**Background**

Builders of model aircraft, small grippers and teaching robots need a micro servo: a small rotary actuator that turns a lever to the angle a receiver commands and holds it there. It drops into mounts that these users already own and is often replaced after a crash, so it is a cheap product and cost matters greatly. We plan 1,000,000 a year.

**Goals**

- Travel of 180 degrees, at 600 degrees/s unloaded on 4.8 V.
- Stall torque of 0.176 N m at 4.8 V, drawing about 3 W.
- Move 0.4 kg on a pushrod at 15 mm radius, lastingly.
- Rest within 1 degree of the command, whatever the play in the drive.
- Survive a stall, and being driven past its travel.
- At most 10 g with its lever, the lead not counted.

**Constraints**

- Panel opening 23.5 x 12.7 mm; two mounting screws of 2 mm at 28 mm pitch.
- At most 18 mm below the mounting face and 18 mm above it, lever and its screw included.
- The output takes the levers of the 9 g class: 20 serrations on 4.8 mm, held by a central 2 mm screw. One lever is supplied, with 1 mm pushrod holes out to at least 15 mm radius.
- Supply 4.8 to 6 V. Command by a pulse every 20 ms, 1.5 ms being centre.
- Lead of 250 mm with a three-way plug at 2.54 mm pitch for 0.64 mm square pins.
- 0 to 55 degrees C in ordinary room air; no protection from water.
- The maker is a small-appliance factory with a toolroom, plastics moulding, presses, turning and assembly lines. Nearby suppliers offer sintered, cast, cut and printed parts, electronics, small motors and standard hardware.

The designer's answer:

**Two torques and one ratio**

The lasting load is 0.4 kg x 9.81 x 15 mm = 0.059 N m. It governs heat and wear. Stall, at 0.176 N m, is the strength case: 11.7 N on a pushrod at 15 mm.

The opening is 12.7 mm wide. A 12.2 mm case with walls of about 1 mm leaves room for a motor 10 mm over the round. A common brushed motor of that size gives 1.05 mN m at stall and 26,000 rpm free. A coreless motor would suit the mass but not the price.

Speed allows a ratio of at most 26,000 / 100 = 260, since 600 degrees/s is 100 rpm. Torque asks for at least 0.176 / (0.00105 x 0.97 x 0.7) = 247, if the gearing is 70% efficient and the bridge's resistance takes 3% of the current. That would leave only 5% of the free speed for friction. So I have the motor wound for 1.08 mN m at the same free speed, with slightly thicker wire. The least ratio is then 240, and I take 241.

**Four stages on two axes**

Three stages would need 6.2:1 each. At 5.8 mm centres the pinions would then roll on a 1.6 mm circle, with 0.18 mm between that circle and the bore for a 1.2 mm pin. Root and rim do not fit in that. Four stages do: 9:47, 9:37, 7:25 and 7:22.

Giving each stage its own axis in a row takes 5.65 + 3 x 5.8 = 23.05 mm from motor to output, against a gear room 20.5 mm long. So the train passes back and forth between one fixed pin and the output axis, and the wheels stack. Face widths grow with the load: 0.7, 0.9, 1.9 and 3.9 mm.

**Sensing at the output**

A sensor geared to the train from its own axis would miss part of the play. I estimate the lash at the lever at 3 degrees, against 1 degree allowed. So a potentiometer sits directly under the output, and its shaft is pressed into the output gear, tight on the round and on a flat.

That 1.5 mm brass shaft also carries the second gear and locates the output gear from below, through a boss on the gear deck. The potentiometer fits beside the motor with a 1.0 mm partition between them.

**Plastic teeth for a 40 N mesh**

The output wheel rolls at 4.4 mm radius, so the last mesh carries 0.176 / 0.0044 = 40 N at stall. Brass would bear it easily. But the pinion and three compound gears hold about 0.27 cm³, and brass adds 0.27 x (8.5 - 1.4) = 1.9 g, which breaks the mass limit. Moulded gears are also far cheaper at a million a year.

I estimate 64 MPa at the last mesh's roots at stall and 22 MPa at the lasting torque, against acetal's 90 MPa in bending at 23 degrees C. The third and output gears are acetal, and so is the second gear's wheel. The motor pinion and first gear see 35 MPa at most, by estimate, so nylon serves there even when damp, when it yields at about 45 MPa at that temperature.

The second gear's pinion is the exception. It has a 0.23 mm rim round the brass shaft, and I estimate 79 MPa at its root at stall, above acetal's yield of 67. So it is cut from stainless steel, which yields above 200 MPa, and the acetal wheel is moulded round it. That adds about 0.1 g and the price of a cut part.

**A case cut across, not along**

All axes lie in the lengthwise centre plane. A case split along that plane would cut every bearing seat in half. I stack three polycarbonate pieces instead:

- The middle case holds motor and potentiometer below its deck, and the lower gear seats in one moulding.
- The top cover holds the output's 4.96 mm collar, the pin's upper seat and the mounting tabs.
- The bottom cover closes the board's room.

Polycarbonate shrinks little and evenly, which the gear centres need. Four 1 x 20 mm screws run from the floor through the middle case into the top cover. One round socket and one slot locate the top cover on the middle case's pegs; its other two sockets are clear, so the four do not fight.

Below the mounting face the heights add up: floor 1.0, room for components 2.0, board 0.8, motor 11.1, deck 1.1, in all 16.0 mm.

**Stops that mould without slides**

The controller commands 90 degrees either way. A lug on top of the output gear meets ribs under the top cover's ceiling 10 degrees further on. At stall it presses with 0.176 / 0.00394 = 45 N. Lug and ribs both lie along the mould's opening direction.

**Board, lead and lever**

The 18.8 x 9.4 mm board lies under the motor, components down. The motor's two tags and the potentiometer's three legs pass straight through it and are soldered, which saves five loose wires. A small controller drives the motor through an H-bridge, holds it to 4.8 V on any supply, and falls back to the lasting torque after a second of stall.

The lead is a flat ribbon of three 1.2 mm cores. It leaves through a notch 1.0 mm deep, so closing the case grips it.

The lever is an acetal cross, 1.4 mm thick, with 1 mm holes from 4.8 to 16.8 mm radius. It pushes onto the spline and a 2 x 5 mm screw holds it.

**How each piece is made**

At a million a year the case, gears and lever are injection moulded. The first and third gears each have wheel and pinion in one mould insert, so that both run true to the bore. The second gear's steel pinion comes cut from a supplier, its teeth turned down to 3.0 mm at one end. It sits in the mould on a pin through its bore, and the wheel is moulded round that end. The label is die cut from PET film. The board is etched, populated and reflowed. Motor, potentiometer, ground pin, screws and plugged lead are bought.

**Order of assembly**

The pinion goes onto the motor, the motor into the middle case from below, and the potentiometer snaps in beside it. Then come the pin and the first, second and third gears from above. The potentiometer is centred and the output gear pressed on, with an anvil under the rotor. After greasing, the top cover goes on.

The board, with its lead, is slipped over tags and legs and soldered. The bottom cover and four screws follow, then label, lever and lever screw. The lever can be changed at any time. With the lever and the four screws out, the top cover lifts off; the bottom cover also needs the label peeled or cut. The gears are not meant to be serviced.

**Check against the brief**

- Travel 180 degrees: met; stops at 100 degrees either way.
- 600 degrees/s: to be tested. The free motor gives 26,000 / 241 = 108 rpm, or 647 degrees/s, which leaves 7% of its stall torque for friction.
- Stall torque: to be tested. With 3% lost in the bridge, 1.08 mN m x 0.97 x 241 x 0.7 = 0.177 N m. The common 1.05 mN m winding would give 0.172, or 2% too little.
- About 3 W: to be measured. 4.8 V / 7.3 ohm is 0.66 A, or 3.2 W, before the bridge's resistance.
- 0.4 kg at 15 mm: marginal. It asks 0.059 of an estimated 0.06 N m, and friction in the bearings can take it up to 3% over. Motor temperature decides; to be tested. The controller's lasting limit must rise by those 3% if the motor's heating allows, and the teeth's fatigue at 22 MPa is still to be worked out.
- Within 1 degree: estimated at 0.4 degrees; to be tested with the controller's program.
- Surviving a stall: not met at 55 degrees C, by estimate; to be tested when cool. The second gear's pinion sees an estimated 79 MPa, and 79 / 200 is 40% of what its steel bears. The other gears' stall is still to be tested. Hot, acetal yields at about 50 MPa, below the last mesh's 64, so that mesh needs a stronger material or wider teeth; damp nylon's hot strength has to be checked too. With a pushrod in the innermost hole, the brass shaft's skin just yields at stall, so the potentiometer needs a stronger shaft.
- Driven past its travel: not shown. A stall puts 45 N on 0.9 mm² of the stops, or 50 MPa, where polycarbonate yields at about 60 when cool. At 55 degrees C the lug's acetal yields at about 50, which leaves no margin, so lug and ribs must be made taller; impact is to be tested.
- 10 g: estimated at 9.8 g (case 3.4, motor 3.2, board and potentiometer 1.0, screws, pin and label 0.7, small gears with the steel pinion 0.5, output gear, lever and screw 1.0); to be weighed.
- Opening and screws: met by the case, at 22.9 x 12.3 mm with the label, and by 2.3 mm holes at 28 mm. The 1.2 mm lead leaves at one end, where only 0.6 mm is free in all, so the servo has to be tilted in; to be tried.
- Heights: met; 16.0 mm below the mounting face and 16.0 above.
- Spline, lever holes, plug and lead: met; 20 serrations on 4.8 mm with a 2 mm screw, 1 mm holes out to 16.8 mm, and a 2.54 mm plug for 0.64 mm pins on 250 mm of lead.
- Supply and pulse: to be tested with the controller's program.
- 0 to 55 degrees C: not met for a stall when hot, by estimate; the rest is to be tested.
- Cost: not costed; the bought parts, steel pinion and board have to be priced first.

Two more weak spots stay open. Contact ratios are 1.2 to 1.4 as drawn but fall to about 1.0 with bearing play and scatter, and slightly below it with every limit at once. The seats must therefore hold 0.02 mm on size and 0.03 mm on position, which needs a gear moulder who corrects the steel after first samples; to keep the worst case above 1.0, the bearing play must shrink as well. And the last mesh is acetal on acetal, so its flanks wear if the lasting torque is held for long. One of its two gears must change material.

design.py (build123d, millimetres) builds the pieces and their assembly, and ends with product, the parts list, where each made piece names the folder of its shop programs. Its other words: bodies: what moves as one, the first standing still; joins: how the copies of a body hold; joints: a tree, each at 0 in the pose drawn; couples: gears, screws, belts and cables; cables: drawn only; order: each copy with the way it comes from, and how far; show: about six seconds of the product at work; stands: false if it is held, hung or bolted down; mounted: what a wall, door or bench holds; yearly: how many are made in a year; spec: the ratings, loads, sizes and flows of such a product; drives: what moves each axis; tools: tool points with their payload; tolerances: datums, sizes and fits that matter, by piece. Part 1 of 2:

FILE: design.py
"""9 g micro servo with its cross horn."""
from collections import namedtuple
from math import acos, atan2, cos, degrees, pi, radians, sin, tan

from build123d import *


# Case
LENGTH, WIDTH, CORNER_R = 22.9, 12.2, 0.4  # at the lower seam, where the case is widest
SEAM_Z, DECK_Z, ROOF_Z, TOWER_Z = 5.1, 16.0, 22.6, 26.6
WALL, DECK, FLOOR, TOWER_WALL, TOWER_ROOF = 1.1, 1.1, 1.0, 0.95, 1.0
DRAFT, COVER_DRAFT, BOTTOM_DRAFT = 0.5, 0.6, 1.5
DECK_INSET = (DECK_Z - SEAM_Z) * tan(radians(DRAFT))
DECK_LENGTH, DECK_WIDTH = LENGTH - 2 * DECK_INSET, WIDTH - 2 * DECK_INSET
TOWER_D, WAIST_R = 11.7, 1.5
LOBE_D = 6.1
CEILING_Z, TOWER_CEILING_Z = ROOF_Z - WALL, TOWER_Z - TOWER_ROOF
CEILING_STEP_X, CEILING_STEP = -4.4, 0.15
EJECTOR_D, EJECTOR_MARK = 1.8, 0.05
EJECTORS = [(-7.8, 2.6), (-7.8, -2.6), (-0.2, 4.0), (-0.2, -4.0)]
EDGE_R, INSIDE_R = 0.2, 0.25

# Mounting tabs: the 28 mm hole pitch of the 9 g servo class
TAB_SPAN, TAB_T, TAB_POCKET = 32.2, 2.5, 1.4
MOUNT_PITCH, MOUNT_D, MOUNT_SLOT, MOUNT_RIM = 28.0, 2.3, 1.4, 1.1
TAB_ROOT_R = 0.3
TAB_EJECTOR_D, TAB_EJECTOR_X, TAB_EJECTOR_Y = 1.5, 13.2, 3.6

# Corner screws and the pegs round them, sizes
SCREW_X, SCREW_Y = 10.0, 4.65
CORNERS = [(sx * SCREW_X, sy * SCREW_Y) for sx in (1, -1) for sy in (1, -1)]
LEAD_CORNERS = CORNERS[:2]
SCREW_D, SCREW_L, SCREW_HEAD_D, SCREW_HEAD_H = 1.0, 20.0, 1.7, 0.5
SCREW_PITCH, SCREW_THREAD_L = 0.35, 6.0
SCREW_HOLE_D, SCREW_GUIDE_D, SCREW_PILOT_D, SCREW_SEAT_D, SCREW_SEAT_Z = 1.2, 1.15, 0.85, 1.9, 0.5
POST_D, BOTTOM_POST_D, PEG_D, PEG_H, SOCKET_D, SOCKET_H = 3.2, 2.5, 1.8, 0.6, 2.0, 0.65
LOCATOR_D, PEG_LEAD = 1.82, 0.25  # one round socket and one slot locate the top cover; its other two sockets are clear
ROUND_CORNER, SLOT_CORNER, CLEAR_CORNERS = CORNERS[1], CORNERS[3], CORNERS[::2]
TONGUE_Y, TONGUE_W, TONGUE_T, TONGUE_H, TONGUE_PLAY = 2.1, 2.0, 0.5, 0.5, 0.1

# Gear train, 241 to 1. The teeth are proportioned for the centres that they run at once load has taken up the bearings' play:
# contact ratios of 1.4, 1.4, 1.25 and 1.2 as drawn, 1.1 or more under load, and 1.0 with the scatter of the seats as well.
Stage = namedtuple("Stage", "pinion wheel module angle centres shift pinion_tip_d wheel_tip_d backlash")
MOTOR_CENTRES, GEAR_CENTRES, TIP_CLEARANCE = 5.65, 5.8, 0.07
STAGES = [  # tooth counts and forms
    Stage(9, 47, 0.2, 20, MOTOR_CENTRES, 0.76, 2.44, 9.7, 0.04),
    Stage(9, 37, 0.25, 20, GEAR_CENTRES, 0.44, 2.97, 9.64, 0.04),
    Stage(7, 25, 0.355, 20, GEAR_CENTRES, 0.7, 3.56, 9.46, 0.02),
    Stage(7, 22, 0.39, 25, GEAR_CENTRES, 0.44, 3.76, 9.4, 0.015),
]
RATIOS = [stage.wheel / stage.pinion for stage in STAGES]
OUTPUT_X = 5.4
PIN_X = OUTPUT_X - GEAR_CENTRES
MOTOR_X = PIN_X - MOTOR_CENTRES
PAD_H, WHEEL_GAP, END_PLAY = 0.1, 0.3, 0.15
WHEEL_W = [0.7, 0.9, 1.9, 3.9]  # shared out by load
WHEEL_Z = [DECK_Z + PAD_H + sum(WHEEL_W[:k]) + k * WHEEL_GAP for k in range(4)]
GEAR_H = [WHEEL_Z[2] - WHEEL_Z[0], WHEEL_Z[3] - WHEEL_Z[1], WHEEL_Z[3] + WHEEL_W[3] - WHEEL_Z[2]]
WHEEL_ROOM_D = 10.15
GATE_RING_R, GATE_WELL_D, GATE_ROOM = 2.6, 1.3, 0.4  # the gates' scars lie in three wells in the backs of gears 2 and 3, gear 1's in a groove in the deck
STEM_D, STEM_GRIP = 3.0, 0.06  # gear 2's steel pinion is turned down where the wheel is moulded round it and shrinks onto it
OUTPUT_RECESS = 2.3  # coring
PINION_Z, PINION_H, PINION_BORE = 15.9, 1.8, 0.79  # 0.09 tight on the knurl of the motor's shaft
PIN_D, PIN_L, PIN_Z, PIN_END_ROOM = 1.2, 12.0, 13.9, 0.15
PIN_SEAT_D, PIN_BORE, PIN_BOSS_D = 1.22, 1.24, 3.2  # fits
PIN_GRIP, PIN_GRIP_L, PIN_LEAD = 0.06, 1.2, 0.15  # the pin is pressed home between three flats of the deck's seat
POT_SHAFT_BORE = 1.54  # in the deck and in gear 2
POT_BOSS_D, POT_BOSS_MOUTH = 3.7, 1.2
LEAD_IN = 0.1

# Output: the 20-tooth, 4.8 mm spline of the 9 g servo class
NECK_D, NECK_BORE, NECK_Z, NECK_LEAD, COLLAR_D = 4.9, 4.96, 27.1, 0.3, 6.1
TOWER_DISH_D, TOWER_DISH = 7.8, 0.05
SHOULDER_D, SHOULDER_H, OUTPUT_HUB_D = 5.7, 0.4, 3.0
SPLINE_TEETH, SPLINE_D, SPLINE_ROOT_D, TIP_Z = 20, 4.8, 4.3, 29.7
SPLINE_GRIP = 0.03  # the horn is a thumb's push fit
PILOT_D, PILOT_DEPTH, HORN_LAND_D, HORN_LAND_H = 1.6, 4.6, 2.8, 0.2
SPLINE_WELL_D, SPLINE_WELL_R, SPLINE_WELL_DEPTH = 0.8, 1.5, 0.5  # for the gates in the spline's end
SHAFT_GRIP, FLAT_GRIP, SOCKET_RAMP = 0.02, 0.03, 0.4  # pressed onto the potentiometer's shaft and its flat
TRAVEL, OVERTRAVEL = 180, 10  # hard stops' angle
LUG_R0, LUG_R1, LUG_ARC, STOP_ARC = 3.2, 4.68, 38, 28  # lug on the wheel, not under it, so that the stops have no undercut
GEARS_TOP_Z = WHEEL_Z[3] + WHEEL_W[3]
LUG_H = TOWER_CEILING_Z - WHEEL_GAP - GEARS_TOP_Z

# Cross horn
HORN_ANGLE, HORN_TOP_Z, HORN_T = -52.5, 31.5, 1.4
HORN_HUB_D, HORN_HUB_Z, HORN_SEAT_D, HORN_SEAT_DEPTH, HORN_BORE = 6.9, 27.7, 4.7, 0.8, 2.2
LONG_ARMS = [(0, 16.3, 6.2, 6), (180, 18.5, 7.0, 7)]  # direction, reach, width at the hub, holes
ARM_TIP_W, SHORT_ARM, SHORT_ARM_W, SHORT_ARM_HOLES = 3.8, 8.4, 3.8, 2
HORN_HOLE_D, HORN_HOLE_R0, HORN_HOLE_PITCH = 1.0, 4.8, 2.0  # pushrod holes
HORN_SCREW_D, HORN_SCREW_L, HORN_SCREW_HEAD_D, HORN_SCREW_HEAD_H, HORN_SCREW_PITCH = 2.0, 5.0, 3.3, 1.3, 0.6

# Motor
MOTOR_D, MOTOR_FLATS, CAN_L, CAN_WALL, CAP_L = 10.0, 8.0, 10.2, 0.35, 0.9
MOTOR_Z = DECK_Z - DECK
MOTOR_BOSS_D, MOTOR_BOSS_H, CAP_BOSS_D, CAP_BOSS_H = 3.6, 0.7, 3.4, 1.0
MOTOR_PLAY, POCKET_R, MOTOR_SEAT_D = 0.26, 3.0, 3.62
MOTOR_GRIP, CRUSH_RIB_R, CRUSH_RIB_L, CRUSH_RIB_Y = 0.09, 0.2, 3.5, 2.2
SHAFT_D, SHAFT_OUT, BUSH_D, ROTOR_PLAY = 0.8, 2.7, 0.84, 0.15
KNURL_D, KNURL_L, KNURL_RIDGES = 0.88, 1.3, 8
ARMATURE_D, ARMATURE_L, ARMATURE_Z, MAGNET_BORE = 6.4, 6.4, -8.0, 6.8
COMMUTATOR_D = 1.6
DIMPLE_L, DIMPLE_W, DIMPLE_DEPTH, DIMPLE_Z = 1.8, 0.7, 0.2, -1.0  # struck into the can ahead of each magnet
TAG_Y, TAG_W, TAG_T, TAG_OUT = 3.2, 0.7, 0.25, 1.8  # the tags enter the board ahead of the potentiometer's legs
POINT_L, POINT_W = 0.4, 0.2  # tags and legs are pointed

POT_SHAFT_D, POT_SHAFT_TOP_Z, POT_FLAT, POT_FLAT_L = 1.5, 24.2, 0.45, 2.6
POT_Z, POT_T, POT_W, POT_BACK, POT_FRONT, POT_NOSE_D = 13.0, 3.0, 9.6, 6.2, 2.8, 9.0
POT_HUB_D, POT_HUB_H, POT_RING_D, POT_RING_H = 4.0, 1.7, 7.0, 0.6
POT_ROTOR_D, POT_WIPER_D, POT_WIPER_T, POT_PLAY, POT_FLOAT = 2.8, 6.4, 1.2, 0.1, 0.25
POT_SEAT_BORE, POT_SEAT_D = 4.1, 6.3
LATCH_Y, LATCH_W, LATCH_T, LATCH_BARB, LATCH_NOSE, LATCH_PLAY = 3.9, 3.6, 0.5, 0.3, 0.7, 0.15
LEG_X, LEG_PITCH, LEG_W, LEG_T, LEG_IN, LEG_OUT = -0.5, 2.0, 0.6, 0.3, 1.0, 0.6
PARTITION = 1.0

# Beads inside the side walls; the upper ones grip the potentiometer's flanks and clock it
BEAD_R, BEAD_L, BEAD_X, BEAD_Z, BEAD_GRIP = 0.25, 4.6, 4.8, (12.4, 8.9), 0.04

# Board
BOARD_X0, BOARD_X1, BOARD_W, BOARD_T, BOARD_CHAMFER = -9.2, 9.6, 9.4, 0.8, 2.0
BOARD_Z = MOTOR_Z - CAN_L - CAP_L - BOARD_T
BOARD_HOLE_D, TAG_HOLE_D, LEG_HOLE_D = 3.6, 1.0, 1.0
BOARD_RIBS_X, RIB_W, RIB_Y, BOARD_PLAY = (-3.4, 3.2), 0.8, 4.3, 0.2
LEAD_PAD_X, LEAD_PAD_PITCH = 8.5, 1.3

# Lead and its JR-pattern plug, 2.54 mm pitch for 0.64 mm square pins
CORE_D = 1.2
NOTCH_W, NOTCH_H, NOTCH_DRAFT = 3.7, 1.0, 5  # the seam pinches the ribbon by a sixth
PLUG_L, PLUG_W, PLUG_T, PLUG_PITCH = 14.0, 7.9, 2.6, 2.54
CONTACT_L, CONTACT_W, HEADER_PIN = 11.0, 1.6, 0.64
COIL_X, COIL_R, COIL_TURNS, COIL_TOP_Z = 48.0, 12.5, 2.5, 5.0  # coil of spare lead
PLUG_AT = (38.0, -2 * COIL_R, PLUG_T / 2)

# Label
LABEL_L, LABEL_H, LABEL_T, LABEL_R, LABEL_TOP_Z = 17.5, 13.5, 0.1, 0.5, 15.7

UP = (Align.CENTER, Align.CENTER, Align.MIN)
DOWN = (Align.CENTER, Align.CENTER, Align.MAX)


def level(z):
    return Plane.XY.offset(z)


def polar(radius, angle):
    return radius * cos(radians(angle)), radius * sin(radians(angle))


def drafted(outline, start, end, angle, end_r=0.0):
    """A prism between two heights that narrows from start to end by the draft angle; end_r rounds its far edge."""
    with BuildPart(mode=Mode.PRIVATE) as prism:
        with BuildSketch(level(start)):
            add(outline)
        extrude(amount=end - start, dir=(0, 0, 1))
        sides = [face for face in prism.faces() if abs(face.normal_at().Z) < 0.5]
        draft(sides, Plane((0, 0, start), z_dir=(0, 0, end - start)), angle)
        if end_r:
            fillet(prism.edges().filter_by_position(Axis.Z, end - 0.01, end + 0.01), end_r)
    return prism.part


def taper_pin(diameter, length):
    """The room that a drafted core pin leaves: it narrows from z = 0, up or down by the sign of length."""
    with BuildSketch(mode=Mode.PRIVATE) as outline:
        Circle(diameter / 2)
    return drafted(outline.sketch, 0, length, DRAFT)


def case_outline(length, width):
    with BuildSketch(mode=Mode.PRIVATE) as outline:
        RectangleRounded(length, width, CORNER_R)
    return outline.sketch


def involute(angle):
    return tan(angle) - angle


def involute_teeth(stage, count, shift, thinning, tip_d, mate_tip_d, first_tooth):
    """The outline of a spur gear with fully rounded roots; the middle of one tooth is at the angle first_tooth."""
    alpha, pitch_r, pitch = radians(stage.angle), stage.module * count / 2, 360 / count
    base_r, tip_r, root_r = pitch_r * cos(alpha), tip_d / 2, stage.centres - mate_tip_d / 2 - TIP_CLEARANCE
    thickness = stage.module * (pi / 2 + 2 * shift * tan(alpha)) - thinning

    def roll(r):
        return acos(min(base_r / r, 1))

    def half_angle(r):
        return degrees(thickness / (2 * pitch_r) + involute(alpha) - involute(roll(r)))

    def fillet_bottom(r):
        """How deep the arc reaches that touches both flanks of a gap at the radius r."""
        gap = radians(pitch / 2 - half_angle(r))
        return r * (cos(roll(r)) - sin(gap)) / cos(gap + roll(r))

    foot_r = min((root_r + (tip_r - root_r) * k / 500 for k in range(250)), key=lambda r: abs(fillet_bottom(r) - root_r))
    start_r = max(foot_r, base_r)
    radii = [start_r + (tip_r - start_r) * (k / 4) ** 1.5 for k in range(5)]
    foot, tip = half_angle(foot_r), half_angle(tip_r)
    with BuildSketch(mode=Mode.PRIVATE) as outline:
        with BuildLine():
            for middle in (first_tooth + k * pitch for k in range(count)):
                for side in (-1, 1):
                    Spline([polar(r, middle + side * half_angle(r)) for r in radii])
                    if foot_r < base_r:
                        Line(polar(foot_r, middle + side * foot), polar(base_r, middle + side * foot))
                ThreePointArc(polar(tip_r, middle - tip), polar(tip_r, middle), polar(tip_r, middle + tip))
                ThreePointArc(polar(foot_r, middle + foot), polar(root_r, middle + pitch / 2), polar(foot_r, middle + pitch - foot))
        make_face()
    return outline.sketch


def pinion_teeth(number, toward):
    """A stage's pinion, with a tooth toward its wheel."""
    stage = STAGES[number]
    return involute_teeth(stage, stage.pinion, stage.shift, 0, stage.pinion_tip_d, stage.wheel_tip_d, toward)


def wheel_teeth(number, toward):
    """A stage's wheel, with a gap toward its pinion; its shift makes up what the centres ask."""
    stage = STAGES[number]
    alpha, teeth = radians(stage.angle), stage.pinion + stage.wheel
    running_angle = acos(stage.module * teeth * cos(alpha) / (2 * stage.centres))
    shift = (involute(running_angle) - involute(alpha)) * teeth / (2 * tan(alpha)) - stage.shift
    return involute_teeth(stage, stage.wheel, shift, stage.backlash, stage.wheel_tip_d, stage.pinion_tip_d, toward + 180 / stage.wheel)


def serrations(more, first_tooth):
    pitch, tip_r, root_r = 360 / SPLINE_TEETH, (SPLINE_D + more) / 2, (SPLINE_ROOT_D + more) / 2
    tooth = [(root_r, -0.4), (tip_r, -0.12), (tip_r, 0.12), (root_r, 0.4)]
    with BuildSketch(mode=Mode.PRIVATE) as outline:
        Polygon(*[polar(r, first_tooth + (k + part) * pitch) for k in range(SPLINE_TEETH) for r, part in tooth], align=None)
    return outline.sketch


def sector(inner_r, outer_r, middle, arc):
    with BuildSketch(mode=Mode.PRIVATE) as outline:
        with BuildLine():
            inner = CenterArc((0, 0), inner_r, middle - arc / 2, arc)
            outer = CenterArc((0, 0), outer_r, middle - arc / 2, arc)
            Line(inner @ 0, outer @ 0)
            Line(inner @ 1, outer @ 1)
        make_face()
    return outline.sketch


def motor_outline(more=0.0):
    """The flat-sided can, larger by more across."""
    with BuildSketch(mode=Mode.PRIVATE) as outline:
        Circle((MOTOR_D + more) / 2)
        Rectangle(MOTOR_FLATS + more, 2 * MOTOR_D, mode=Mode.INTERSECT)
    return outline.sketch


def motor_pocket(more):
    """The can's outline, cored out on the partition's side to keep the walls even."""
    with BuildSketch(mode=Mode.PRIVATE) as outline:
        Rectangle((MOTOR_FLATS + more) / 2, MOTOR_D + more, align=(Align.MIN, Align.CENTER))
        fillet(outline.vertices().group_by(Axis.X)[-1], POCKET_R)
        add(motor_outline(more))
    return outline.sketch


def tower_outline(inset):
    """The tower round the output and its lobe round the pin, blended at the waist."""
    tower_r, lobe_r, waist_r = TOWER_D / 2 - inset, LOBE_D / 2 - inset, WAIST_R + inset
    to_tower, to_lobe, apart = tower_r + waist_r, lobe_r + waist_r, OUTPUT_X - PIN_X
    waist = Vector(PIN_X, 0) + Vector(polar(to_lobe, degrees(acos((to_lobe**2 + apart**2 - to_tower**2) / (2 * to_lobe * apart)))))
    on_tower, on_lobe = (waist + (Vector(x, 0) - waist).normalized() * waist_r for x in (OUTPUT_X, PIN_X))
    with BuildSketch(mode=Mode.PRIVATE) as outline:
        with BuildLine():
            ThreePointArc(on_tower, (OUTPUT_X + tower_r, 0), (on_tower.X, -on_tower.Y))
            ThreePointArc(on_lobe, (PIN_X - lobe_r, 0), (on_lobe.X, -on_lobe.Y))
            mirror(RadiusArc(on_lobe, on_tower, -waist_r), about=Plane.XZ)
        make_face()
    return outline.sketch


def room_outline(length, width, posts, post_d=POST_D, x=0.0):
    """A room of the case, with the screw posts left standing in its corners."""
    with BuildSketch(mode=Mode.PRIVATE) as outline:
        with Locations((x, 0)):
            RectangleRounded(length, width, 0.4)
        with Locations(posts):
            Circle(post_d / 2, mode=Mode.SUBTRACT)
        fillet([v for v in outline.vertices() if any(abs((Vector(v) - Vector(post)).length - post_d / 2) < 0.01 for post in posts)], CORNER_R)
    return outline.sketch


def notch_outline():
    """The lead's way through the bottom cover's end wall, in y and z."""
    flare = NOTCH_H * tan(radians(NOTCH_DRAFT))
    half = [(NOTCH_W / 2, SEAM_Z - NOTCH_H), (NOTCH_W / 2 + flare, SEAM_Z)]
    with BuildSketch(mode=Mode.PRIVATE) as outline:
        Polygon(*half, *[(-y, z) for y, z in reversed(half)], align=None)
    return outline.sketch


def make_top_cover():
    """Gear housing with the two-lobed tower and the mounting tabs."""
    tab_top = DECK_Z + TAB_T
    with BuildPart() as cover:
        add(drafted(case_outline(TAB_SPAN, DECK_WIDTH), DECK_Z, tab_top, COVER_DRAFT))
        add(drafted(case_outline(DECK_LENGTH, DECK_WIDTH), DECK_Z, ROOF_Z, COVER_DRAFT, EDGE_R))
        add(drafted(tower_outline(0), ROOF_Z - 2 * EDGE_R, TOWER_Z, COVER_DRAFT, EDGE_R))

        # Gussets at the tabs' roots
        root_x = DECK_LENGTH / 2 - TAB_T * tan(radians(COVER_DRAFT))
        for side in (1, -1):
            with BuildSketch(Plane.XZ):
                Polygon((side * (root_x + TAB_ROOT_R), tab_top), (side * (root_x - 0.1), tab_top + TAB_ROOT_R + 0.1), (side * (root_x - 0.1), tab_top), align=None)
            extrude(amount=DECK_WIDTH / 2 - CORNER_R - 0.05, both=True)

        # Gear room, relieved round the wheels, and the tower's room over it
        room = room_outline(DECK_LENGTH - 2 * WALL, DECK_WIDTH - 2 * WALL, CORNERS)
        add(drafted(room, DECK_Z, CEILING_Z, DRAFT), mode=Mode.SUBTRACT)
        with Locations((PIN_X, 0, DECK_Z), (OUTPUT_X, 0, DECK_Z)):
            add(taper_pin(WHEEL_ROOM_D, CEILING_Z - DECK_Z), mode=Mode.SUBTRACT)
        add(drafted(tower_outline(TOWER_WALL), CEILING_Z, TOWER_CEILING_Z, DRAFT), mode=Mode.SUBTRACT)
        with BuildSketch(level(CEILING_Z)):
            with Locations((-DECK_LENGTH / 2 + WALL / 2, 0)):
                Rectangle(CEILING_STEP_X + DECK_LENGTH / 2 - WALL / 2, DECK_WIDTH - WALL, align=(Align.MIN, Align.CENTER))
        extrude(amount=-CEILING_STEP)
        for x, y in EJECTORS:
            with Locations((x, y, CEILING_Z - CEILING_STEP * (x < CEILING_STEP_X))):
                Cylinder(EJECTOR_D / 2, EJECTOR_MARK, align=UP, mode=Mode.SUBTRACT)

        # Output bearing, pin socket and travel stops hang from the tower's ceiling; only the collar meets the output gear when it lifts
        with BuildSketch(level(TOWER_CEILING_Z)):
            with Locations((OUTPUT_X, 0)):
                Circle(COLLAR_D / 2)
        extrude(amount=GEARS_TOP_Z + SHOULDER_H + END_PLAY - TOWER_CEILING_Z)
        stop_angle = TRAVEL / 2 + OVERTRAVEL + LUG_ARC / 2 + STOP_ARC / 2
        with BuildSketch(level(TOWER_CEILING_Z)):
            with Locations((OUTPUT_X, 0)):
                for side in (1, -1):
                    add(sector(COLLAR_D / 2, (TOWER_D - TOWER_WALL) / 2, side * stop_angle, STOP_ARC))
            with Locations((PIN_X, 0)):
                Circle(PIN_BOSS_D / 2)
        extrude(amount=GEARS_TOP_Z + WHEEL_GAP - TOWER_CEILING_Z)
        with BuildSketch(level(GEARS_TOP_Z + WHEEL_GAP)):
            with Locations((PIN_X, 0)):
                Circle(PIN_BOSS_D / 2)
            with Locations((OUTPUT_X, 0)):
                Circle(STAGES[3].wheel_tip_d / 2 + END_PLAY, mode=Mode.SUBTRACT)
        extrude(amount=END_PLAY - WHEEL_GAP)
        with Locations((OUTPUT_X, 0, TOWER_Z)):
            Hole(TOWER_DISH_D / 2, TOWER_DISH)
            Hole(NECK_BORE / 2, TOWER_Z - GEARS_TOP_Z)
        with Locations(Plane((PIN_X, 0, GEARS_TOP_Z + END_PLAY), z_dir=(0, 0, -1))):
            CounterSinkHole(PIN_SEAT_D / 2, PIN_SEAT_D / 2 + PIN_LEAD, PIN_Z + PIN_L + PIN_END_ROOM - GEARS_TOP_Z - END_PLAY, 90)

        # Peg sockets and the screws' pilot holes
        with BuildSketch(level(DECK_Z)):
            with Locations(ROUND_CORNER):
                Circle(LOCATOR_D / 2)
            with Locations(SLOT_CORNER):
                SlotOverall(SOCKET_D, LOCATOR_D)
            with Locations(CLEAR_CORNERS):
                Circle(SOCKET_D / 2)
        extrude(amount=SOCKET_H, mode=Mode.SUBTRACT)
        with Locations([(x, y, DECK_Z) for x, y in CORNERS]):
            Cylinder(SCREW_PILOT_D / 2, SCREW_SEAT_Z + SCREW_L + 0.6 - DECK_Z, align=UP, mode=Mode.SUBTRACT)

        # Tabs: cored from below, each with a slotted screw hole
        with BuildSketch(level(DECK_Z)) as keyholes:
            for side in (1, -1):
                with Locations((side * MOUNT_PITCH / 2, 0)):
                    Circle(MOUNT_D / 2)
                with Locations((side * TAB_SPAN / 2, 0)):
                    Rectangle(TAB_SPAN - MOUNT_PITCH, MOUNT_SLOT)
        extrude(amount=TAB_T, mode=Mode.SUBTRACT)
        pocket_l = (TAB_SPAN - DECK_LENGTH) / 2 - WALL
        with BuildSketch(level(DECK_Z)):
            with GridLocations(DECK_LENGTH + pocket_l, 0, 2, 1):
                RectangleRounded(pocket_l, DECK_WIDTH - 2 * WALL, 0.3)
            with GridLocations(MOUNT_PITCH, 0, 2, 1):
                Circle(MOUNT_D / 2 + MOUNT_RIM, mode=Mode.SUBTRACT)
            with GridLocations(TAB_SPAN, 0, 2, 1):
                Rectangle(TAB_SPAN - MOUNT_PITCH, MOUNT_SLOT + 2 * MOUNT_RIM, mode=Mode.SUBTRACT)
        extrude(amount=TAB_POCKET, mode=Mode.SUBTRACT)
        with Locations((0, 0, DECK_Z + TAB_POCKET)):
            with GridLocations(2 * TAB_EJECTOR_X, 2 * TAB_EJECTOR_Y, 2, 2):
                Cylinder(TAB_EJECTOR_D / 2, EJECTOR_MARK, align=UP, mode=Mode.SUBTRACT)
    return cover.part


def make_middle_case():
    """Gear deck over the pockets of motor and potentiometer."""
    room_x0, room_x1 = MOTOR_X + (MOTOR_FLATS + MOTOR_PLAY) / 2 + PARTITION, LENGTH / 2 - WALL
    with BuildPart() as case:
        add(drafted(case_outline(LENGTH, WIDTH), SEAM_Z, DECK_Z, DRAFT))

        # Potentiometer room, with the seat for its hub and the windows for its latches
        room = room_outline(room_x1 - room_x0, WIDTH - 2 * WALL, LEAD_CORNERS, x=(room_x0 + room_x1) / 2)
        add(drafted(room, SEAM_Z, MOTOR_Z, DRAFT, INSIDE_R), mode=Mode.SUBTRACT)
        with BuildSketch(level(POT_Z)):
            with Locations((OUTPUT_X, 0)):
                Circle(POT_SEAT_D / 2)
                Circle(POT_SEAT_BORE / 2, mode=Mode.SUBTRACT)
            with Locations((PIN_X, 0)):
                Circle(PIN_BOSS_D / 2)
        extrude(amount=MOTOR_Z - POT_Z)
        with BuildSketch(Plane.YZ.offset(BEAD_X)):
            with Locations([(side * ((POT_W - BEAD_GRIP) / 2 + BEAD_R), z) for side in (1, -1) for z in BEAD_Z]):
                Circle(BEAD_R)
        extrude(amount=BEAD_L / 2, both=True)
        window_w = LATCH_T + LATCH_BARB + 0.1
        with BuildSketch(level(DECK_Z)):
            with Locations((OUTPUT_X, 0)):
                with GridLocations(0, 2 * LATCH_Y + window_w, 1, 2):
                    Rectangle(LATCH_W + 0.2, window_w)
        extrude(amount=-DECK, mode=Mode.SUBTRACT)

        # Motor pocket, with six ribs that the can crushes
        with Locations((MOTOR_X, 0)):
            add(drafted(motor_pocket(MOTOR_PLAY), SEAM_Z, MOTOR_Z, DRAFT), mode=Mode.SUBTRACT)
        rib_x, rib_y = ((size - MOTOR_GRIP) / 2 + CRUSH_RIB_R for size in (MOTOR_FLATS, MOTOR_D))
        ribs = [(sx * rib_x, sy * CRUSH_RIB_Y) for sx in (1, -1) for sy in (1, -1)] + [(0, rib_y), (0, -rib_y)]
        with Locations([(MOTOR_X + x, y, MOTOR_Z - CRUSH_RIB_L) for x, y in ribs]):
            Cylinder(CRUSH_RIB_R, CRUSH_RIB_L, align=UP)
            Cone(CRUSH_RIB_R / 4, CRUSH_RIB_R, 1.0, align=DOWN)
        with Locations(Plane((MOTOR_X, 0, MOTOR_Z), z_dir=(0, 0, -1))):
            CounterSinkHole(MOTOR_SEAT_D / 2, MOTOR_SEAT_D / 2 + LEAD_IN, DECK, 40)

        # Thrust pad of gear 1, the groove under its gates, and the pin's seat with its three flats
        with BuildSketch(level(DECK_Z)):
            with Locations((PIN_X, 0)):
                Circle(GATE_RING_R + GATE_WELL_D / 2)
                Circle(GATE_RING_R - GATE_WELL_D / 2, mode=Mode.SUBTRACT)
        extrude(amount=PAD_H - GATE_ROOM, mode=Mode.SUBTRACT)
        with Locations((PIN_X, 0, DECK_Z)):
            Cylinder(PIN_BOSS_D / 2, PAD_H, align=UP)
        with Locations((PIN_X, 0, WHEEL_Z[0])):
            CounterSinkHole(PIN_SEAT_D / 2, PIN_SEAT_D / 2 + PIN_LEAD, WHEEL_Z[0] - PIN_Z - PIN_GRIP_L, 60)
        with BuildSketch(level(PIN_Z)):
            with Locations((PIN_X, 0)):
                Circle(PIN_SEAT_D / 2)
                RegularPolygon((PIN_D - PIN_GRIP) / 2, 3, major_radius=False, rotation=180, mode=Mode.INTERSECT)
        extrude(amount=PIN_GRIP_L, mode=Mode.SUBTRACT)

        # Bearing boss of the potentiometer's shaft, open toward gear 1; the teeth push the shaft the other way
        with BuildSketch(level(DECK_Z)):
            with Locations((OUTPUT_X, 0)):
                Circle(POT_BOSS_D / 2)
                Rectangle(POT_BOSS_D, POT_BOSS_MOUTH, align=(Align.MAX, Align.CENTER), mode=Mode.SUBTRACT)
            with Locations((PIN_X, 0)):
                Circle(STAGES[0].wheel_tip_d / 2 + 2 * LEAD_IN, mode=Mode.SUBTRACT)
        extrude(amount=WHEEL_Z[1] - DECK_Z)
        with Locations(Plane((OUTPUT_X, 0, MOTOR_Z), z_dir=(0, 0, -1))):
            CounterSinkHole(POT_SHAFT_BORE / 2, POT_SHAFT_BORE / 2 + LEAD_IN, WHEEL_Z[1] - MOTOR_Z, 60)

        # Pegs and tongues that locate the covers, and the screws' way through
        for corners, z, way in ((CORNERS, DECK_Z, 1), (LEAD_CORNERS, SEAM_Z, -1)):
            with Locations([Plane((x, y, z), z_dir=(0, 0, way)) for x, y in corners]):
                Cylinder(PEG_D / 2, PEG_H - PEG_LEAD, align=UP)
                with Locations((0, 0, PEG_H - PEG_LEAD)):
                    Cone(PEG_D / 2, PEG_D / 2 - LEAD_IN, PEG_LEAD, align=UP)
        with BuildSketch(level(SEAM_Z)):
            with Locations((MOTOR_X - (MOTOR_FLATS + MOTOR_PLAY + TONGUE_T) / 2, 0)):
                with GridLocations(0, 2 * TONGUE_Y, 1, 2):
                    Rectangle(TONGUE_T, TONGUE_W)
        extrude(amount=-TONGUE_H)
        half = (DECK_Z - SEAM_Z) / 2 + PEG_H
        for z, way in ((DECK_Z + PEG_H, -1), (SEAM_Z - PEG_H, 1)):
            with Locations([(x, y, z) for x, y in CORNERS]):
                add(taper_pin(SCREW_HOLE_D, way * half), mode=Mode.SUBTRACT)
    return case.part


def make_bottom_cover():
    """Tray under the board, with the lead's notch and the screws' seats."""
    ledge_z = BOARD_Z - BOARD_PLAY
    with BuildPart() as cover:
        add(drafted(case_outline(LENGTH, WIDTH), SEAM_Z, 0, BOTTOM_DRAFT, EDGE_R / 2))
        room = room_outline(LENGTH - 2 * WALL, WIDTH - 2 * WALL, CORNERS, BOTTOM_POST_D)
        add(drafted(room, SEAM_Z, FLOOR, BOTTOM_DRAFT, INSIDE_R), mode=Mode.SUBTRACT)
        with BuildSketch(level(SEAM_Z)):
            with Locations((MOTOR_X, 0)):
                add(motor_outline(MOTOR_PLAY - 0.02))
        extrude(amount=ledge_z - SEAM_Z, mode=Mode.SUBTRACT)

        # Ribs under the board's edges
        rib_l = WIDTH / 2 - WALL / 2 - RIB_Y
        with BuildSketch(level(FLOOR)):
            with Locations([(x, side * (RIB_Y + rib_l / 2)) for x in BOARD_RIBS_X for side in (1, -1)]):
                Rectangle(RIB_W, rib_l)
        extrude(amount=ledge_z - FLOOR)

        with BuildSketch(Plane.YZ.offset(LENGTH / 2)):
            add(notch_outline())
        extrude(amount=-2 * WALL, mode=Mode.SUBTRACT)

        # Sockets for pegs and tongues, and counterbored screw holes
        with Locations([(x, y, SEAM_Z) for x, y in LEAD_CORNERS]):
            Hole(SOCKET_D / 2, SOCKET_H)
        with BuildSketch(level(SEAM_Z)):
            with Locations((MOTOR_X - (MOTOR_FLATS + MOTOR_PLAY + TONGUE_T) / 2, 0)):
                with GridLocations(0, 2 * TONGUE_Y, 1, 2):
                    Rectangle(TONGUE_T + 2 * TONGUE_PLAY, TONGUE_W + 2 * TONGUE_PLAY)
        extrude(amount=-TONGUE_H - 0.2, mode=Mode.SUBTRACT)
        with Locations([Plane((x, y, 0), z_dir=(0, 0, -1)) for x, y in CORNERS]):
            CounterBoreHole(SCREW_GUIDE_D / 2, SCREW_SEAT_D / 2, SCREW_SEAT_Z)
    return cover.part


def make_motor_pinion():
    with BuildPart() as pinion:
        extrude(pinion_teeth(0, 0), PINION_H)
        with Locations(Plane.XY.rotated((180, 0, 0))):
            CounterSinkHole(PINION_BORE / 2, PINION_BORE / 2 + LEAD_IN, counter_sink_angle=60)
    return pinion.part


def compound_gear(stage, wheel_toward, pinion_toward, bore):
    """The wheel of one stage under the pinion of the next, with the wells for its gates in its back."""
    with BuildPart() as gear:
        extrude(wheel_teeth(stage, wheel_toward), WHEEL_W[stage])
        if stage > 0:
            with PolarLocations(GATE_RING_R, 3):
                Cylinder(GATE_WELL_D / 2, GATE_ROOM, align=UP, mode=Mode.SUBTRACT)
        with BuildSketch(level(WHEEL_W[stage])):
            add(pinion_teeth(stage + 1, pinion_toward))
        extrude(amount=GEAR_H[stage] - WHEEL_W[stage])
        with Locations(Plane.XY.rotated((180, 0, 0))):
            CounterSinkHole(bore / 2, bore / 2 + LEAD_IN, counter_sink_angle=60)
    return gear.part


def make_first_gear():
    return compound_gear(0, 180, 0, PIN_BORE)


def make_second_pinion():
    """Steel pinion of the third stage, with its teeth turned down inside the second gear's wheel."""
    with BuildPart() as pinion:
        extrude(pinion_teeth(2, 180), GEAR_H[1])
        with BuildSketch():
            Circle(STAGES[2].pinion_tip_d)
            Circle(STEM_D / 2, mode=Mode.SUBTRACT)
        extrude(amount=WHEEL_W[1], mode=Mode.SUBTRACT)
        with Locations(Plane.XY.rotated((180, 0, 0))):
            CounterSinkHole(POT_SHAFT_BORE / 2, POT_SHAFT_BORE / 2 + LEAD_IN, counter_sink_angle=60)
    return pinion.part


def make_second_gear():
    """The second stage's wheel, moulded round the steel pinion, with the wells for its gates in its back."""
    with BuildPart() as gear:
        extrude(wheel_teeth(1, 180), WHEEL_W[1])
        with PolarLocations(GATE_RING_R, 3):
            Cylinder(GATE_WELL_D / 2, GATE_ROOM, align=UP, mode=Mode.SUBTRACT)
        with BuildSketch():
            add(pinion_teeth(2, 180))
            Circle((STEM_D - STEM_GRIP) / 2, mode=Mode.INTERSECT)
        extrude(amount=WHEEL_W[1], mode=Mode.SUBTRACT)
    return gear.part


def make_third_gear():
    return compound_gear(2, 0, 0, PIN_BORE)


def make_output_gear():
    """Last wheel, with stop lug, neck and spline above, and below the socket that turns the potentiometer."""
    base, top = WHEEL_Z[3], WHEEL_W[3]
    with BuildPart() as gear:
        extrude(wheel_teeth(3, 180), top)
        with BuildSketch():
            Circle(SHOULDER_D / 2)
            Circle(OUTPUT_HUB_D / 2, mode=Mode.SUBTRACT)
        extrude(amount=OUTPUT_RECESS, mode=Mode.SUBTRACT)
        with Locations((0, 0, top)):
            Cylinder(SHOULDER_D / 2, SHOULDER_H, align=UP)
            Cylinder(NECK_D / 2, NECK_Z - NECK_LEAD - GEARS_TOP_Z, align=UP)
        with Locations((0, 0, NECK_Z - base)):
            Cone(NECK_D / 2, SPLINE_D / 2 + 0.01, NECK_LEAD, align=DOWN)
        with BuildSketch(level(top)):
            add(sector(LUG_R0, LUG_R1, 0, LUG_ARC))
        extrude(amount=LUG_H)
        with BuildSketch(level(NECK_Z - base)):
            add(serrations(0, HORN_ANGLE))
        extrude(amount=TIP_Z - NECK_Z)
        with BuildSketch(Plane.XZ):
            Polygon((SPLINE_D / 2 - 0.35, TIP_Z - base), (SPLINE_D / 2 + 0.1, TIP_Z - base - 0.45), (SPLINE_D / 2 + 0.1, TIP_Z - base), align=None)
        revolve(axis=Axis.Z, mode=Mode.SUBTRACT)
        with Locations((0, 0, TIP_Z - base)):
            CounterSinkHole(PILOT_D / 2, HORN_SCREW_D / 2, PILOT_DEPTH, 60)
            with PolarLocations(SPLINE_WELL_R, 2):
                Hole(SPLINE_WELL_D / 2, SPLINE_WELL_DEPTH)

        # The socket is tight on the shaft and on the whole length of its flat, so that the feedback has no lost motion at any end play
        socket_r, flat_x, shaft_top = (POT_SHAFT_D - SHAFT_GRIP) / 2, POT_FLAT - FLAT_GRIP, POT_SHAFT_TOP_Z - base
        floor, foot = shaft_top + WHEEL_GAP, shaft_top - POT_FLAT_L + WHEEL_GAP
        with Locations(Plane.XY.rotated((180, 0, 0))):
            CounterSinkHole(socket_r, socket_r + LEAD_IN, floor, 40)
        with BuildSketch(Plane.XZ):
            Polygon((flat_x, foot + SOCKET_RAMP), (flat_x, floor), (POT_SHAFT_D / 2, floor), (POT_SHAFT_D / 2, foot), align=None)
        extrude(amount=POT_SHAFT_D / 2, both=True)
    return gear.part


def make_horn():
    """Cross horn, with its top face at z = 0."""
    hub_h, socket_h = HORN_TOP_Z - HORN_HUB_Z, TIP_Z - HORN_HUB_Z
    with BuildPart() as horn:
        with BuildSketch():
            for direction, reach, root_w, _ in LONG_ARMS:
                tip_x = reach - ARM_TIP_W / 2
                lean = degrees(atan2((root_w - ARM_TIP_W) / 2, tip_x))
                dx, dy = polar(ARM_TIP_W / 2, 90 - lean)
                with BuildSketch(mode=Mode.PRIVATE) as arm:
                    with BuildLine():
                        Polyline((tip_x + dx, dy), (0, root_w / 2), (0, -root_w / 2), (tip_x + dx, -dy))
                        ThreePointArc((tip_x + dx, -dy), (reach, 0), (tip_x + dx, dy))
                    make_face()
                add(arm.sketch, rotation=direction)
            SlotOverall(2 * SHORT_ARM, SHORT_ARM_W, rotation=90)
        extrude(amount=-HORN_T)
        fillet(horn.edges().group_by(Axis.Z)[-1], EDGE_R)
        with BuildSketch(level(-EDGE_R)):
            Circle(HORN_HUB_D / 2)
        extrude(amount=EDGE_R - hub_h, taper=DRAFT)
        with BuildSketch(level(-hub_h)):
            add(serrations(-SPLINE_GRIP, 0))
        extrude(amount=socket_h + HORN_LAND_H, mode=Mode.SUBTRACT)
        with Locations((0, 0, -hub_h)):
            Cone(SPLINE_D / 2 + LEAD_IN, SPLINE_ROOT_D / 2 - LEAD_IN, 0.45, align=UP, mode=Mode.SUBTRACT)
        with Locations((0, 0, socket_h - hub_h)):
            Cylinder(HORN_LAND_D / 2, HORN_LAND_H, align=UP)  # the screw clamps this land on the spline's end
        CounterBoreHole(HORN_BORE / 2, HORN_SEAT_D / 2, HORN_SEAT_DEPTH)
        rows = [(direction, holes) for direction, _, _, holes in LONG_ARMS] + [(90, SHORT_ARM_HOLES), (270, SHORT_ARM_HOLES)]
        with Locations([polar(HORN_HOLE_R0 + k * HORN_HOLE_PITCH, direction) for direction, holes in rows for k in range(holes)]):
            Hole(HORN_HOLE_D / 2)
    return horn.part


def make_label():
    with BuildPart() as label:
        with BuildSketch():
            RectangleRounded(LABEL_L, LABEL_H, LABEL_R)
        extrude(amount=LABEL_T)
    return label.part


def make_control_board():
    """The bare board, parts side up; it is fitted parts side down."""
    with BuildPart() as board:
        with BuildSketch() as outline:
            with Locations(((BOARD_X0 + BOARD_X1) / 2, 0)):
                Rectangle(BOARD_X1 - BOARD_X0, BOARD_W)
            chamfer(outline.vertices(), BOARD_CHAMFER)
        extrude(amount=BOARD_T)
        with Locations((MOTOR_X, 0, BOARD_T)):
            Hole(BOARD_HOLE_D / 2)
            with GridLocations(0, 2 * TAG_Y, 1, 2):
                Hole(TAG_HOLE_D / 2)
        with Locations((LEG_X, 0, BOARD_T)):
            with GridLocations(0, LEG_PITCH, 1, 3):
                Hole(LEG_HOLE_D / 2)
    return board.part


def pan_screw(shank_d, length, head_d, head_h):
    """Self-tapping pan head screw with a cross recess."""
    with BuildPart() as screw:
        Cylinder(head_d / 2, head_h, align=UP)
        fillet(screw.edges().group_by(Axis.Z)[-1], 0.4 * head_h)
        Cylinder(shank_d / 2, length - 0.8 * shank_d, align=DOWN)
        with Locations((0, 0, -length)):
            Cone(0.1 * shank_d, shank_d / 2, 0.8 * shank_d, align=UP)
        for plane in (Plane.XZ, Plane.YZ):
            with BuildSketch(plane):
                Polygon((-0.36 * head_d, head_h), (-0.1 * head_d, 0.2 * head_h), (0.1 * head_d, 0.2 * head_h), (0.36 * head_d, head_h), align=None)
            extrude(amount=0.08 * head_d, both=True, mode=Mode.SUBTRACT)
        with Locations((0, 0, head_h)):
            Cone(0.06 * head_d, 0.24 * head_d, 0.7 * head_h, align=DOWN, mode=Mode.SUBTRACT)
    return screw.part


def make_case_screw():
    return pan_screw(SCREW_D, SCREW_L, SCREW_HEAD_D, SCREW_HEAD_H)


def make_horn_screw():
    return pan_screw(HORN_SCREW_D, HORN_SCREW_L, HORN_SCREW_HEAD_D, HORN_SCREW_HEAD_H)


def make_gear_pin():
    with BuildPart() as pin:
        Cylinder(PIN_D / 2, PIN_L, align=UP)
        chamfer(pin.edges().filter_by(GeomType.CIRCLE), LEAD_IN)
    return pin.part


def make_motor_can():
    """Drawn can with its two magnets and front bush; the front face is at z = 0."""
    with BuildPart() as can:
        extrude(motor_outline(), -CAN_L)
        chamfer(can.edges().group_by(Axis.Z)[-1], 2 * LEAD_IN)
        Cylinder(MOTOR_BOSS_D / 2, MOTOR_BOSS_H, align=UP)
        with BuildSketch(level(-CAN_L)):
            add(motor_outline(-2 * CAN_WALL))
        extrude(amount=CAN_L - CAN_WALL, mode=Mode.SUBTRACT)
        with BuildSketch(level(ARMATURE_Z)):
            add(motor_outline(-CAN_WALL))
            Circle(MAGNET_BORE / 2, mode=Mode.SUBTRACT)
            Rectangle(MOTOR_D, ARMATURE_D / 2, mode=Mode.SUBTRACT)
        extrude(amount=ARMATURE_L)
        with BuildSketch(Plane.XZ.offset(MOTOR_D / 2), Plane.XZ.offset(DIMPLE_DEPTH - MOTOR_D / 2)):
            with Locations((0, DIMPLE_Z)):
                SlotOverall(DIMPLE_L, DIMPLE_W)
        extrude(amount=-DIMPLE_DEPTH, mode=Mode.SUBTRACT)
        Hole(BUSH_D / 2)
    return can.part


def make_motor_end_cap():
    """Brush holder with the rear bush; its joint with the can is at z = 0."""
    with BuildPart() as cap:
        extrude(motor_outline(), -CAP_L)
        with Locations((0, 0, -CAP_L)):
            Cylinder(CAP_BOSS_D / 2, CAP_BOSS_H, align=DOWN)
        Hole(BUSH_D / 2, CAP_L + CAP_BOSS_H / 2)
        with GridLocations(0, 2 * TAG_Y, 1, 2):
            Box(TAG_W, TAG_T, CAP_L, align=DOWN, mode=Mode.SUBTRACT)
    return cap.part


def make_motor_terminal():
    """Solder tag with the brush that reaches to the commutator."""
    with BuildPart() as terminal:
        with Locations((0, TAG_Y, 1.0)):
            Box(TAG_W, TAG_T, 1.0 + CAP_L + TAG_OUT, align=DOWN)
            Box(TAG_W, TAG_Y - COMMUTATOR_D / 2, TAG_T, align=(Align.CENTER, Align.MAX, Align.MAX))
        tip = terminal.faces().sort_by(Axis.Z)[0]
        chamfer(tip.edges().filter_by(Axis.Y), (TAG_W - POINT_W) / 2, POINT_L, reference=tip)
    return terminal.part


def make_motor_rotor():
    """Shaft with a knurled end, three-pole armature and commutator."""
    with BuildPart() as rotor:
        with Locations((0, 0, SHAFT_OUT)):
            Cylinder(SHAFT_D / 2, SHAFT_OUT + CAN_L + CAP_L + CAP_BOSS_H / 2, align=DOWN)
        with BuildSketch(level(SHAFT_OUT - 2 * LEAD_IN)):
            Polygon(*[polar((KNURL_D, SHAFT_D - 0.02)[k % 2] / 2, k * 180 / KNURL_RIDGES) for k in range(2 * KNURL_RIDGES)], align=None)
        extrude(amount=-KNURL_L)
        with BuildSketch(level(ARMATURE_Z)):
            Circle(ARMATURE_D / 2)
            with PolarLocations(ARMATURE_D / 2, 3):
                Rectangle(ARMATURE_D * 0.6, 0.6, mode=Mode.SUBTRACT)
        extrude(amount=ARMATURE_L)
        with Locations((0, 0, -CAN_L + ROTOR_PLAY)):
            Cylinder(COMMUTATOR_D / 2, CAN_L - CAN_WALL - 2 * ROTOR_PLAY, align=UP)
    return rotor.part


def make_potentiometer_body():
    """Housing with hub and two latches; the face that seats is at z = 0."""
    catch_z = DECK_Z + LATCH_PLAY - POT_Z
    with BuildPart() as body:
        with BuildSketch():
            with Locations(((POT_FRONT - POT_BACK) / 2, 0)):
                RectangleRounded(POT_BACK + POT_FRONT, POT_W, 0.4)
            Circle(POT_NOSE_D / 2)
        extrude(amount=-POT_T)
        Cylinder(POT_HUB_D / 2, POT_HUB_H, align=UP)
        chamfer(body.edges().group_by(Axis.Z)[-1], 3 * LEAD_IN)
        with Locations((0, 0, -POT_T)):
            Cylinder(POT_RING_D / 2, POT_RING_H, align=DOWN)
            Cylinder(POT_RING_D / 2 - 0.8, POT_RING_H, align=DOWN, mode=Mode.SUBTRACT)
        Hole((POT_ROTOR_D + POT_PLAY) / 2)
        with Locations((0, 0, -POT_T / 2)):
            Cylinder(POT_WIPER_D / 2 + POT_PLAY, POT_WIPER_T + 2 * POT_FLOAT, mode=Mode.SUBTRACT)
        latch = [(0, 0), (LATCH_T, 0), (LATCH_T, catch_z + LATCH_NOSE), (LATCH_T / 2, catch_z + LATCH_NOSE), (-LATCH_BARB, catch_z), (0, catch_z)]
        for side in (1, -1):
            with BuildSketch(Plane.YZ):
                Polygon(*[(side * (LATCH_Y + y), z) for y, z in latch], align=None)
            extrude(amount=LATCH_W / 2, both=True)
        with Locations((LEG_X - OUTPUT_X, 0, -POT_T)):
            with GridLocations(0, LEG_PITCH, 1, 3):
                Box(LEG_T, LEG_W, LEG_IN, align=UP, mode=Mode.SUBTRACT)
    return body.part


def make_potentiometer_rotor():
    """Wiper disc on the brass shaft, which ends in a flat."""
    top = POT_SHAFT_TOP_Z - POT_Z
    with BuildPart() as rotor:
        with Locations((0, 0, -POT_T)):
            Cylinder(POT_ROTOR_D / 2, POT_T + POT_HUB_H - 2 * POT_PLAY, align=UP)
        with Locations((0, 0, -POT_T / 2)):
            Cylinder(POT_WIPER_D / 2, POT_WIPER_T)
        Cylinder(POT_SHAFT_D / 2, top, align=UP)
        chamfer(rotor.edges().group_by(Axis.Z)[-1], 2 * LEAD_IN)
        with Locations((POT_FLAT, 0, top)):
            Box(POT_SHAFT_D, POT_SHAFT_D, POT_FLAT_L, align=(Align.MIN, Align.CENTER, Align.MAX), mode=Mode.SUBTRACT)
    return rotor.part


def make_potentiometer_leg():
    with BuildPart() as leg:
        Box(LEG_T, LEG_W, POT_Z - POT_T + LEG_IN - BOARD_Z + LEG_OUT, align=UP)
        tip = leg.faces().sort_by(Axis.Z)[0]
        chamfer(tip.edges().filter_by(Axis.X), (LEG_W - POINT_W) / 2, POINT_L, reference=tip)
    return leg.part


def make_plug_housing():
    """Three-way socket housing; the lead enters at x = 0 and the mouth faces -x."""
    with BuildPart() as housing:
        Box(PLUG_L, PLUG_W, PLUG_T, align=(Align.MAX, Align.CENTER, Align.CENTER))
        chamfer(housing.edges().filter_by(Axis.X).group_by(Axis.Z)[0], 0.5)
        with GridLocations(0, PLUG_PITCH, 1, 3):
            Box(PLUG_L - 1, CONTACT_W, CONTACT_W, align=(Align.MAX, Align.CENTER, Align.CENTER), mode=Mode.SUBTRACT)
            Box(PLUG_L, 1.0, 1.0, align=(Align.MAX, Align.CENTER, Align.CENTER), mode=Mode.SUBTRACT)
            with Locations((-PLUG_L / 2, 0, 0)):
                Box(2.5, 1.4, PLUG_T, align=UP, mode=Mode.SUBTRACT)
    return housing.part


def make_plug_contact():
    with BuildPart() as contact:
        Box(CONTACT_L, CONTACT_W, CONTACT_W, align=(Align.MIN, Align.CENTER, Align.CENTER))
        Box(CONTACT_L / 2, HEADER_PIN, HEADER_PIN, align=(Align.MIN, Align.CENTER, Align.CENTER), mode=Mode.SUBTRACT)
    return contact.part


# The ribbon's middle core from the notch outward: x, z, climb and twist
LEAD_Z = SEAM_Z - NOTCH_H / 2
LEAD_RUN = [(10.8, LEAD_Z, 0, 0), (12.0, LEAD_Z, 0, 0), (16.4, 6.6, 42, 5), (20.6, 8.9, 18, 38), (27.2, 9.6, 0, 58), (35.2, 8.5, -13, 58), (42.0, 6.3, -18, 30)]

def core_path(side):
    """One core from its pad on the board to its contact in the plug; side is -1, 0 or 1 across the ribbon."""
    path = [((LEAD_PAD_X, side * LEAD_PAD_PITCH, BOARD_Z + BOARD_T + CORE_D / 2), (1, 0, 0))]
    for x, z, climb, twist in LEAD_RUN:
        (dx, dz), (across, down) = polar(1, climb), polar(side * CORE_D, twist)
        path.append(((x + down * dz, across, z - down * dx), (dx, 0, dz)))
    steps = round(COIL_TURNS * 8)
    for k in range(steps + 1):
        x, y = polar(COIL_R + side * CORE_D, 90 - 45 * k)
        path.append(((COIL_X + x, y - COIL_R, COIL_TOP_Z + (PLUG_AT[2] - COIL_TOP_Z) * k / steps), (*polar(1, -45 * k), 0)))
    for x in (PLUG_AT[0], PLUG_AT[0] - PLUG_L + 1 + CONTACT_L):
        path.append(((x, PLUG_AT[1] - side * PLUG_PITCH, PLUG_AT[2]), (-1, 0, 0)))
    return [["case", list(point), list(way)] for point, way in path]


if __name__ == "__main__":
    case_screw, terminal, leg, contact = make_case_screw(), make_motor_terminal(), make_potentiometer_leg(), make_plug_contact()
    label_z = LABEL_TOP_Z - LABEL_H / 2
    label_y = -WIDTH / 2 + (label_z - SEAM_Z) * tan(radians(DRAFT))
    assembly = Compound(children=[
        Location((0, 0, 0)) * make_middle_case(),  # Middle case-1
        Location((0, 0, 0)) * make_top_cover(),  # Top cover-1
        Location((0, 0, 0)) * make_bottom_cover(),  # Bottom cover-1
        *[Location((x, y, SCREW_SEAT_Z), (180, 0, 0)) * case_screw for x, y in CORNERS],  # Case screw
        Location((0, label_y, label_z), (90 - DRAFT, 0, 0)) * make_label(),  # Label-1
        Location((PIN_X, 0, PIN_Z)) * make_gear_pin(),  # Gear pin-1
        Location((MOTOR_X, 0, MOTOR_Z)) * make_motor_can(),  # Motor can-1
        Location((MOTOR_X, 0, MOTOR_Z - CAN_L)) * make_motor_end_cap(),  # Motor end cap-1
        *[Location((MOTOR_X, 0, MOTOR_Z - CAN_L), (0, 0, turn)) * terminal for turn in (0, 180)],  # Motor terminal
        Location((MOTOR_X, 0, MOTOR_Z)) * make_motor_rotor(),  # Motor rotor-1
        Location((MOTOR_X, 0, PINION_Z)) * make_motor_pinion(),  # Motor pinion-1
        Location((PIN_X, 0, WHEEL_Z[0])) * make_first_gear(),  # First gear-1
        Location((OUTPUT_X, 0, WHEEL_Z[1])) * make_second_gear(),  # Second gear-1
        Location((OUTPUT_X, 0, WHEEL_Z[1])) * make_second_pinion(),  # Second pinion-1
        Location((PIN_X, 0, WHEEL_Z[2])) * make_third_gear(),  # Third gear-1
        Location((OUTPUT_X, 0, WHEEL_Z[3])) * make_output_gear(),  # Output gear-1
        Location((OUTPUT_X, 0, HORN_TOP_Z), (0, 0, HORN_ANGLE)) * make_horn(),  # Horn-1
        Location((OUTPUT_X, 0, HORN_TOP_Z - HORN_SEAT_DEPTH), (0, 0, HORN_ANGLE + 10)) * make_horn_screw(),  # Horn screw-1
        Location((OUTPUT_X, 0, POT_Z)) * make_potentiometer_body(),  # Potentiometer body-1
        Location((OUTPUT_X, 0, POT_Z)) * make_potentiometer_rotor(),  # Potentiometer rotor-1
        *[Location((LEG_X, side * LEG_PITCH, BOARD_Z - LEG_OUT)) * leg for side in (-1, 0, 1)],  # Potentiometer leg
        Location((0, 0, BOARD_Z + BOARD_T), (180, 0, 0)) * make_control_board(),  # Control board-1
        Location(PLUG_AT) * make_plug_housing(),  # Plug housing-1
        *[Location((PLUG_AT[0] - PLUG_L + 1, PLUG_AT[1] - side * PLUG_PITCH, PLUG_AT[2])) * contact for side in (-1, 0, 1)],  # Plug contact
    ])

MOTOR = "brushed DC motor M10, 10 x 8 x 12, wound to order for 4.8 V, 7.3 ohm, 26000 rpm, stall 1.08 mN m, knurled 0.8 mm shaft"
POTENTIOMETER = "servo potentiometer 5 kohm, carbon, 220 degrees, 1.5 mm hard-drawn brass shaft with a flat"
PLUG = "JR servo plug, 3-way 2.54 mm, 3 A, crimped on a 250 mm lead"
CASE_BLUE, GEAR_WHITE = "clear #1440d8 plastic", "#f2f2ec plastic"
MOTOR_PARTS = ["Motor can-1", "Motor end cap-1", "Motor terminal-1", "Motor terminal-2", "Motor rotor-1"]
POT_LEGS = [f"Potentiometer leg-{n}" for n in (1, 2, 3)]
PLUG_CONTACTS = [f"Plug contact-{n}" for n in (1, 2, 3)]
FINE_BAND, SEAT_POSITION, HEIGHT_BAND, ROOM_BAND = [-0.02, 0.02], 0.06, 0.025, [-0.1, 0.1]
FROM_ABOVE, FROM_BELOW = [0, 0, 1], [0, 0, -1]
STALL_NM, LASTING_NM, TOOL_R = 0.176, 0.06, HORN_HOLE_R0 + 5 * HORN_HOLE_PITCH
TOOL_X, TOOL_Y = polar(TOOL_R, HORN_ANGLE)


def hinge(name, body, x, z, **more):
    return {"name": name, "type": "hinge", "on": "case", "moves": body, "at": [x, 0, z], "axis": [0, 0, 1], **more}


def held(point):
    """A seat of the gear train, which the moulder holds closer than the rest by fitting the steel to first samples."""
    return {"at": point, "size": FINE_BAND, "position": SEAT_POSITION}


def bore(z):
    """The bore of a gear, held as closely as its seat."""
    return {"at": [0, 0, z], "size": FINE_BAND}


def height(point):
    """A face that sets the gears' end play."""
    return {"at": point, "place": HEIGHT_BAND}


def tips(number, toward):
    """The outside of a wheel."""
    stage = STAGES[number]
    return {"at": [*polar(stage.wheel_tip_d / 2, toward + 180 / stage.wheel), WHEEL_W[number] / 2], "size": FINE_BAND}


def gear_sizes(number, toward):
    """A compound gear's bore, tips and length, from its back."""
    return {"datums": [[0, 1.4, 0], [0, 0, WHEEL_W[number]]], "features": [bore(WHEEL_W[number]), tips(number, toward), height([0, 0.85, GEAR_H[number]])]}


product = {
    "name": "9 g micro servo",
    "yearly": 1000000,
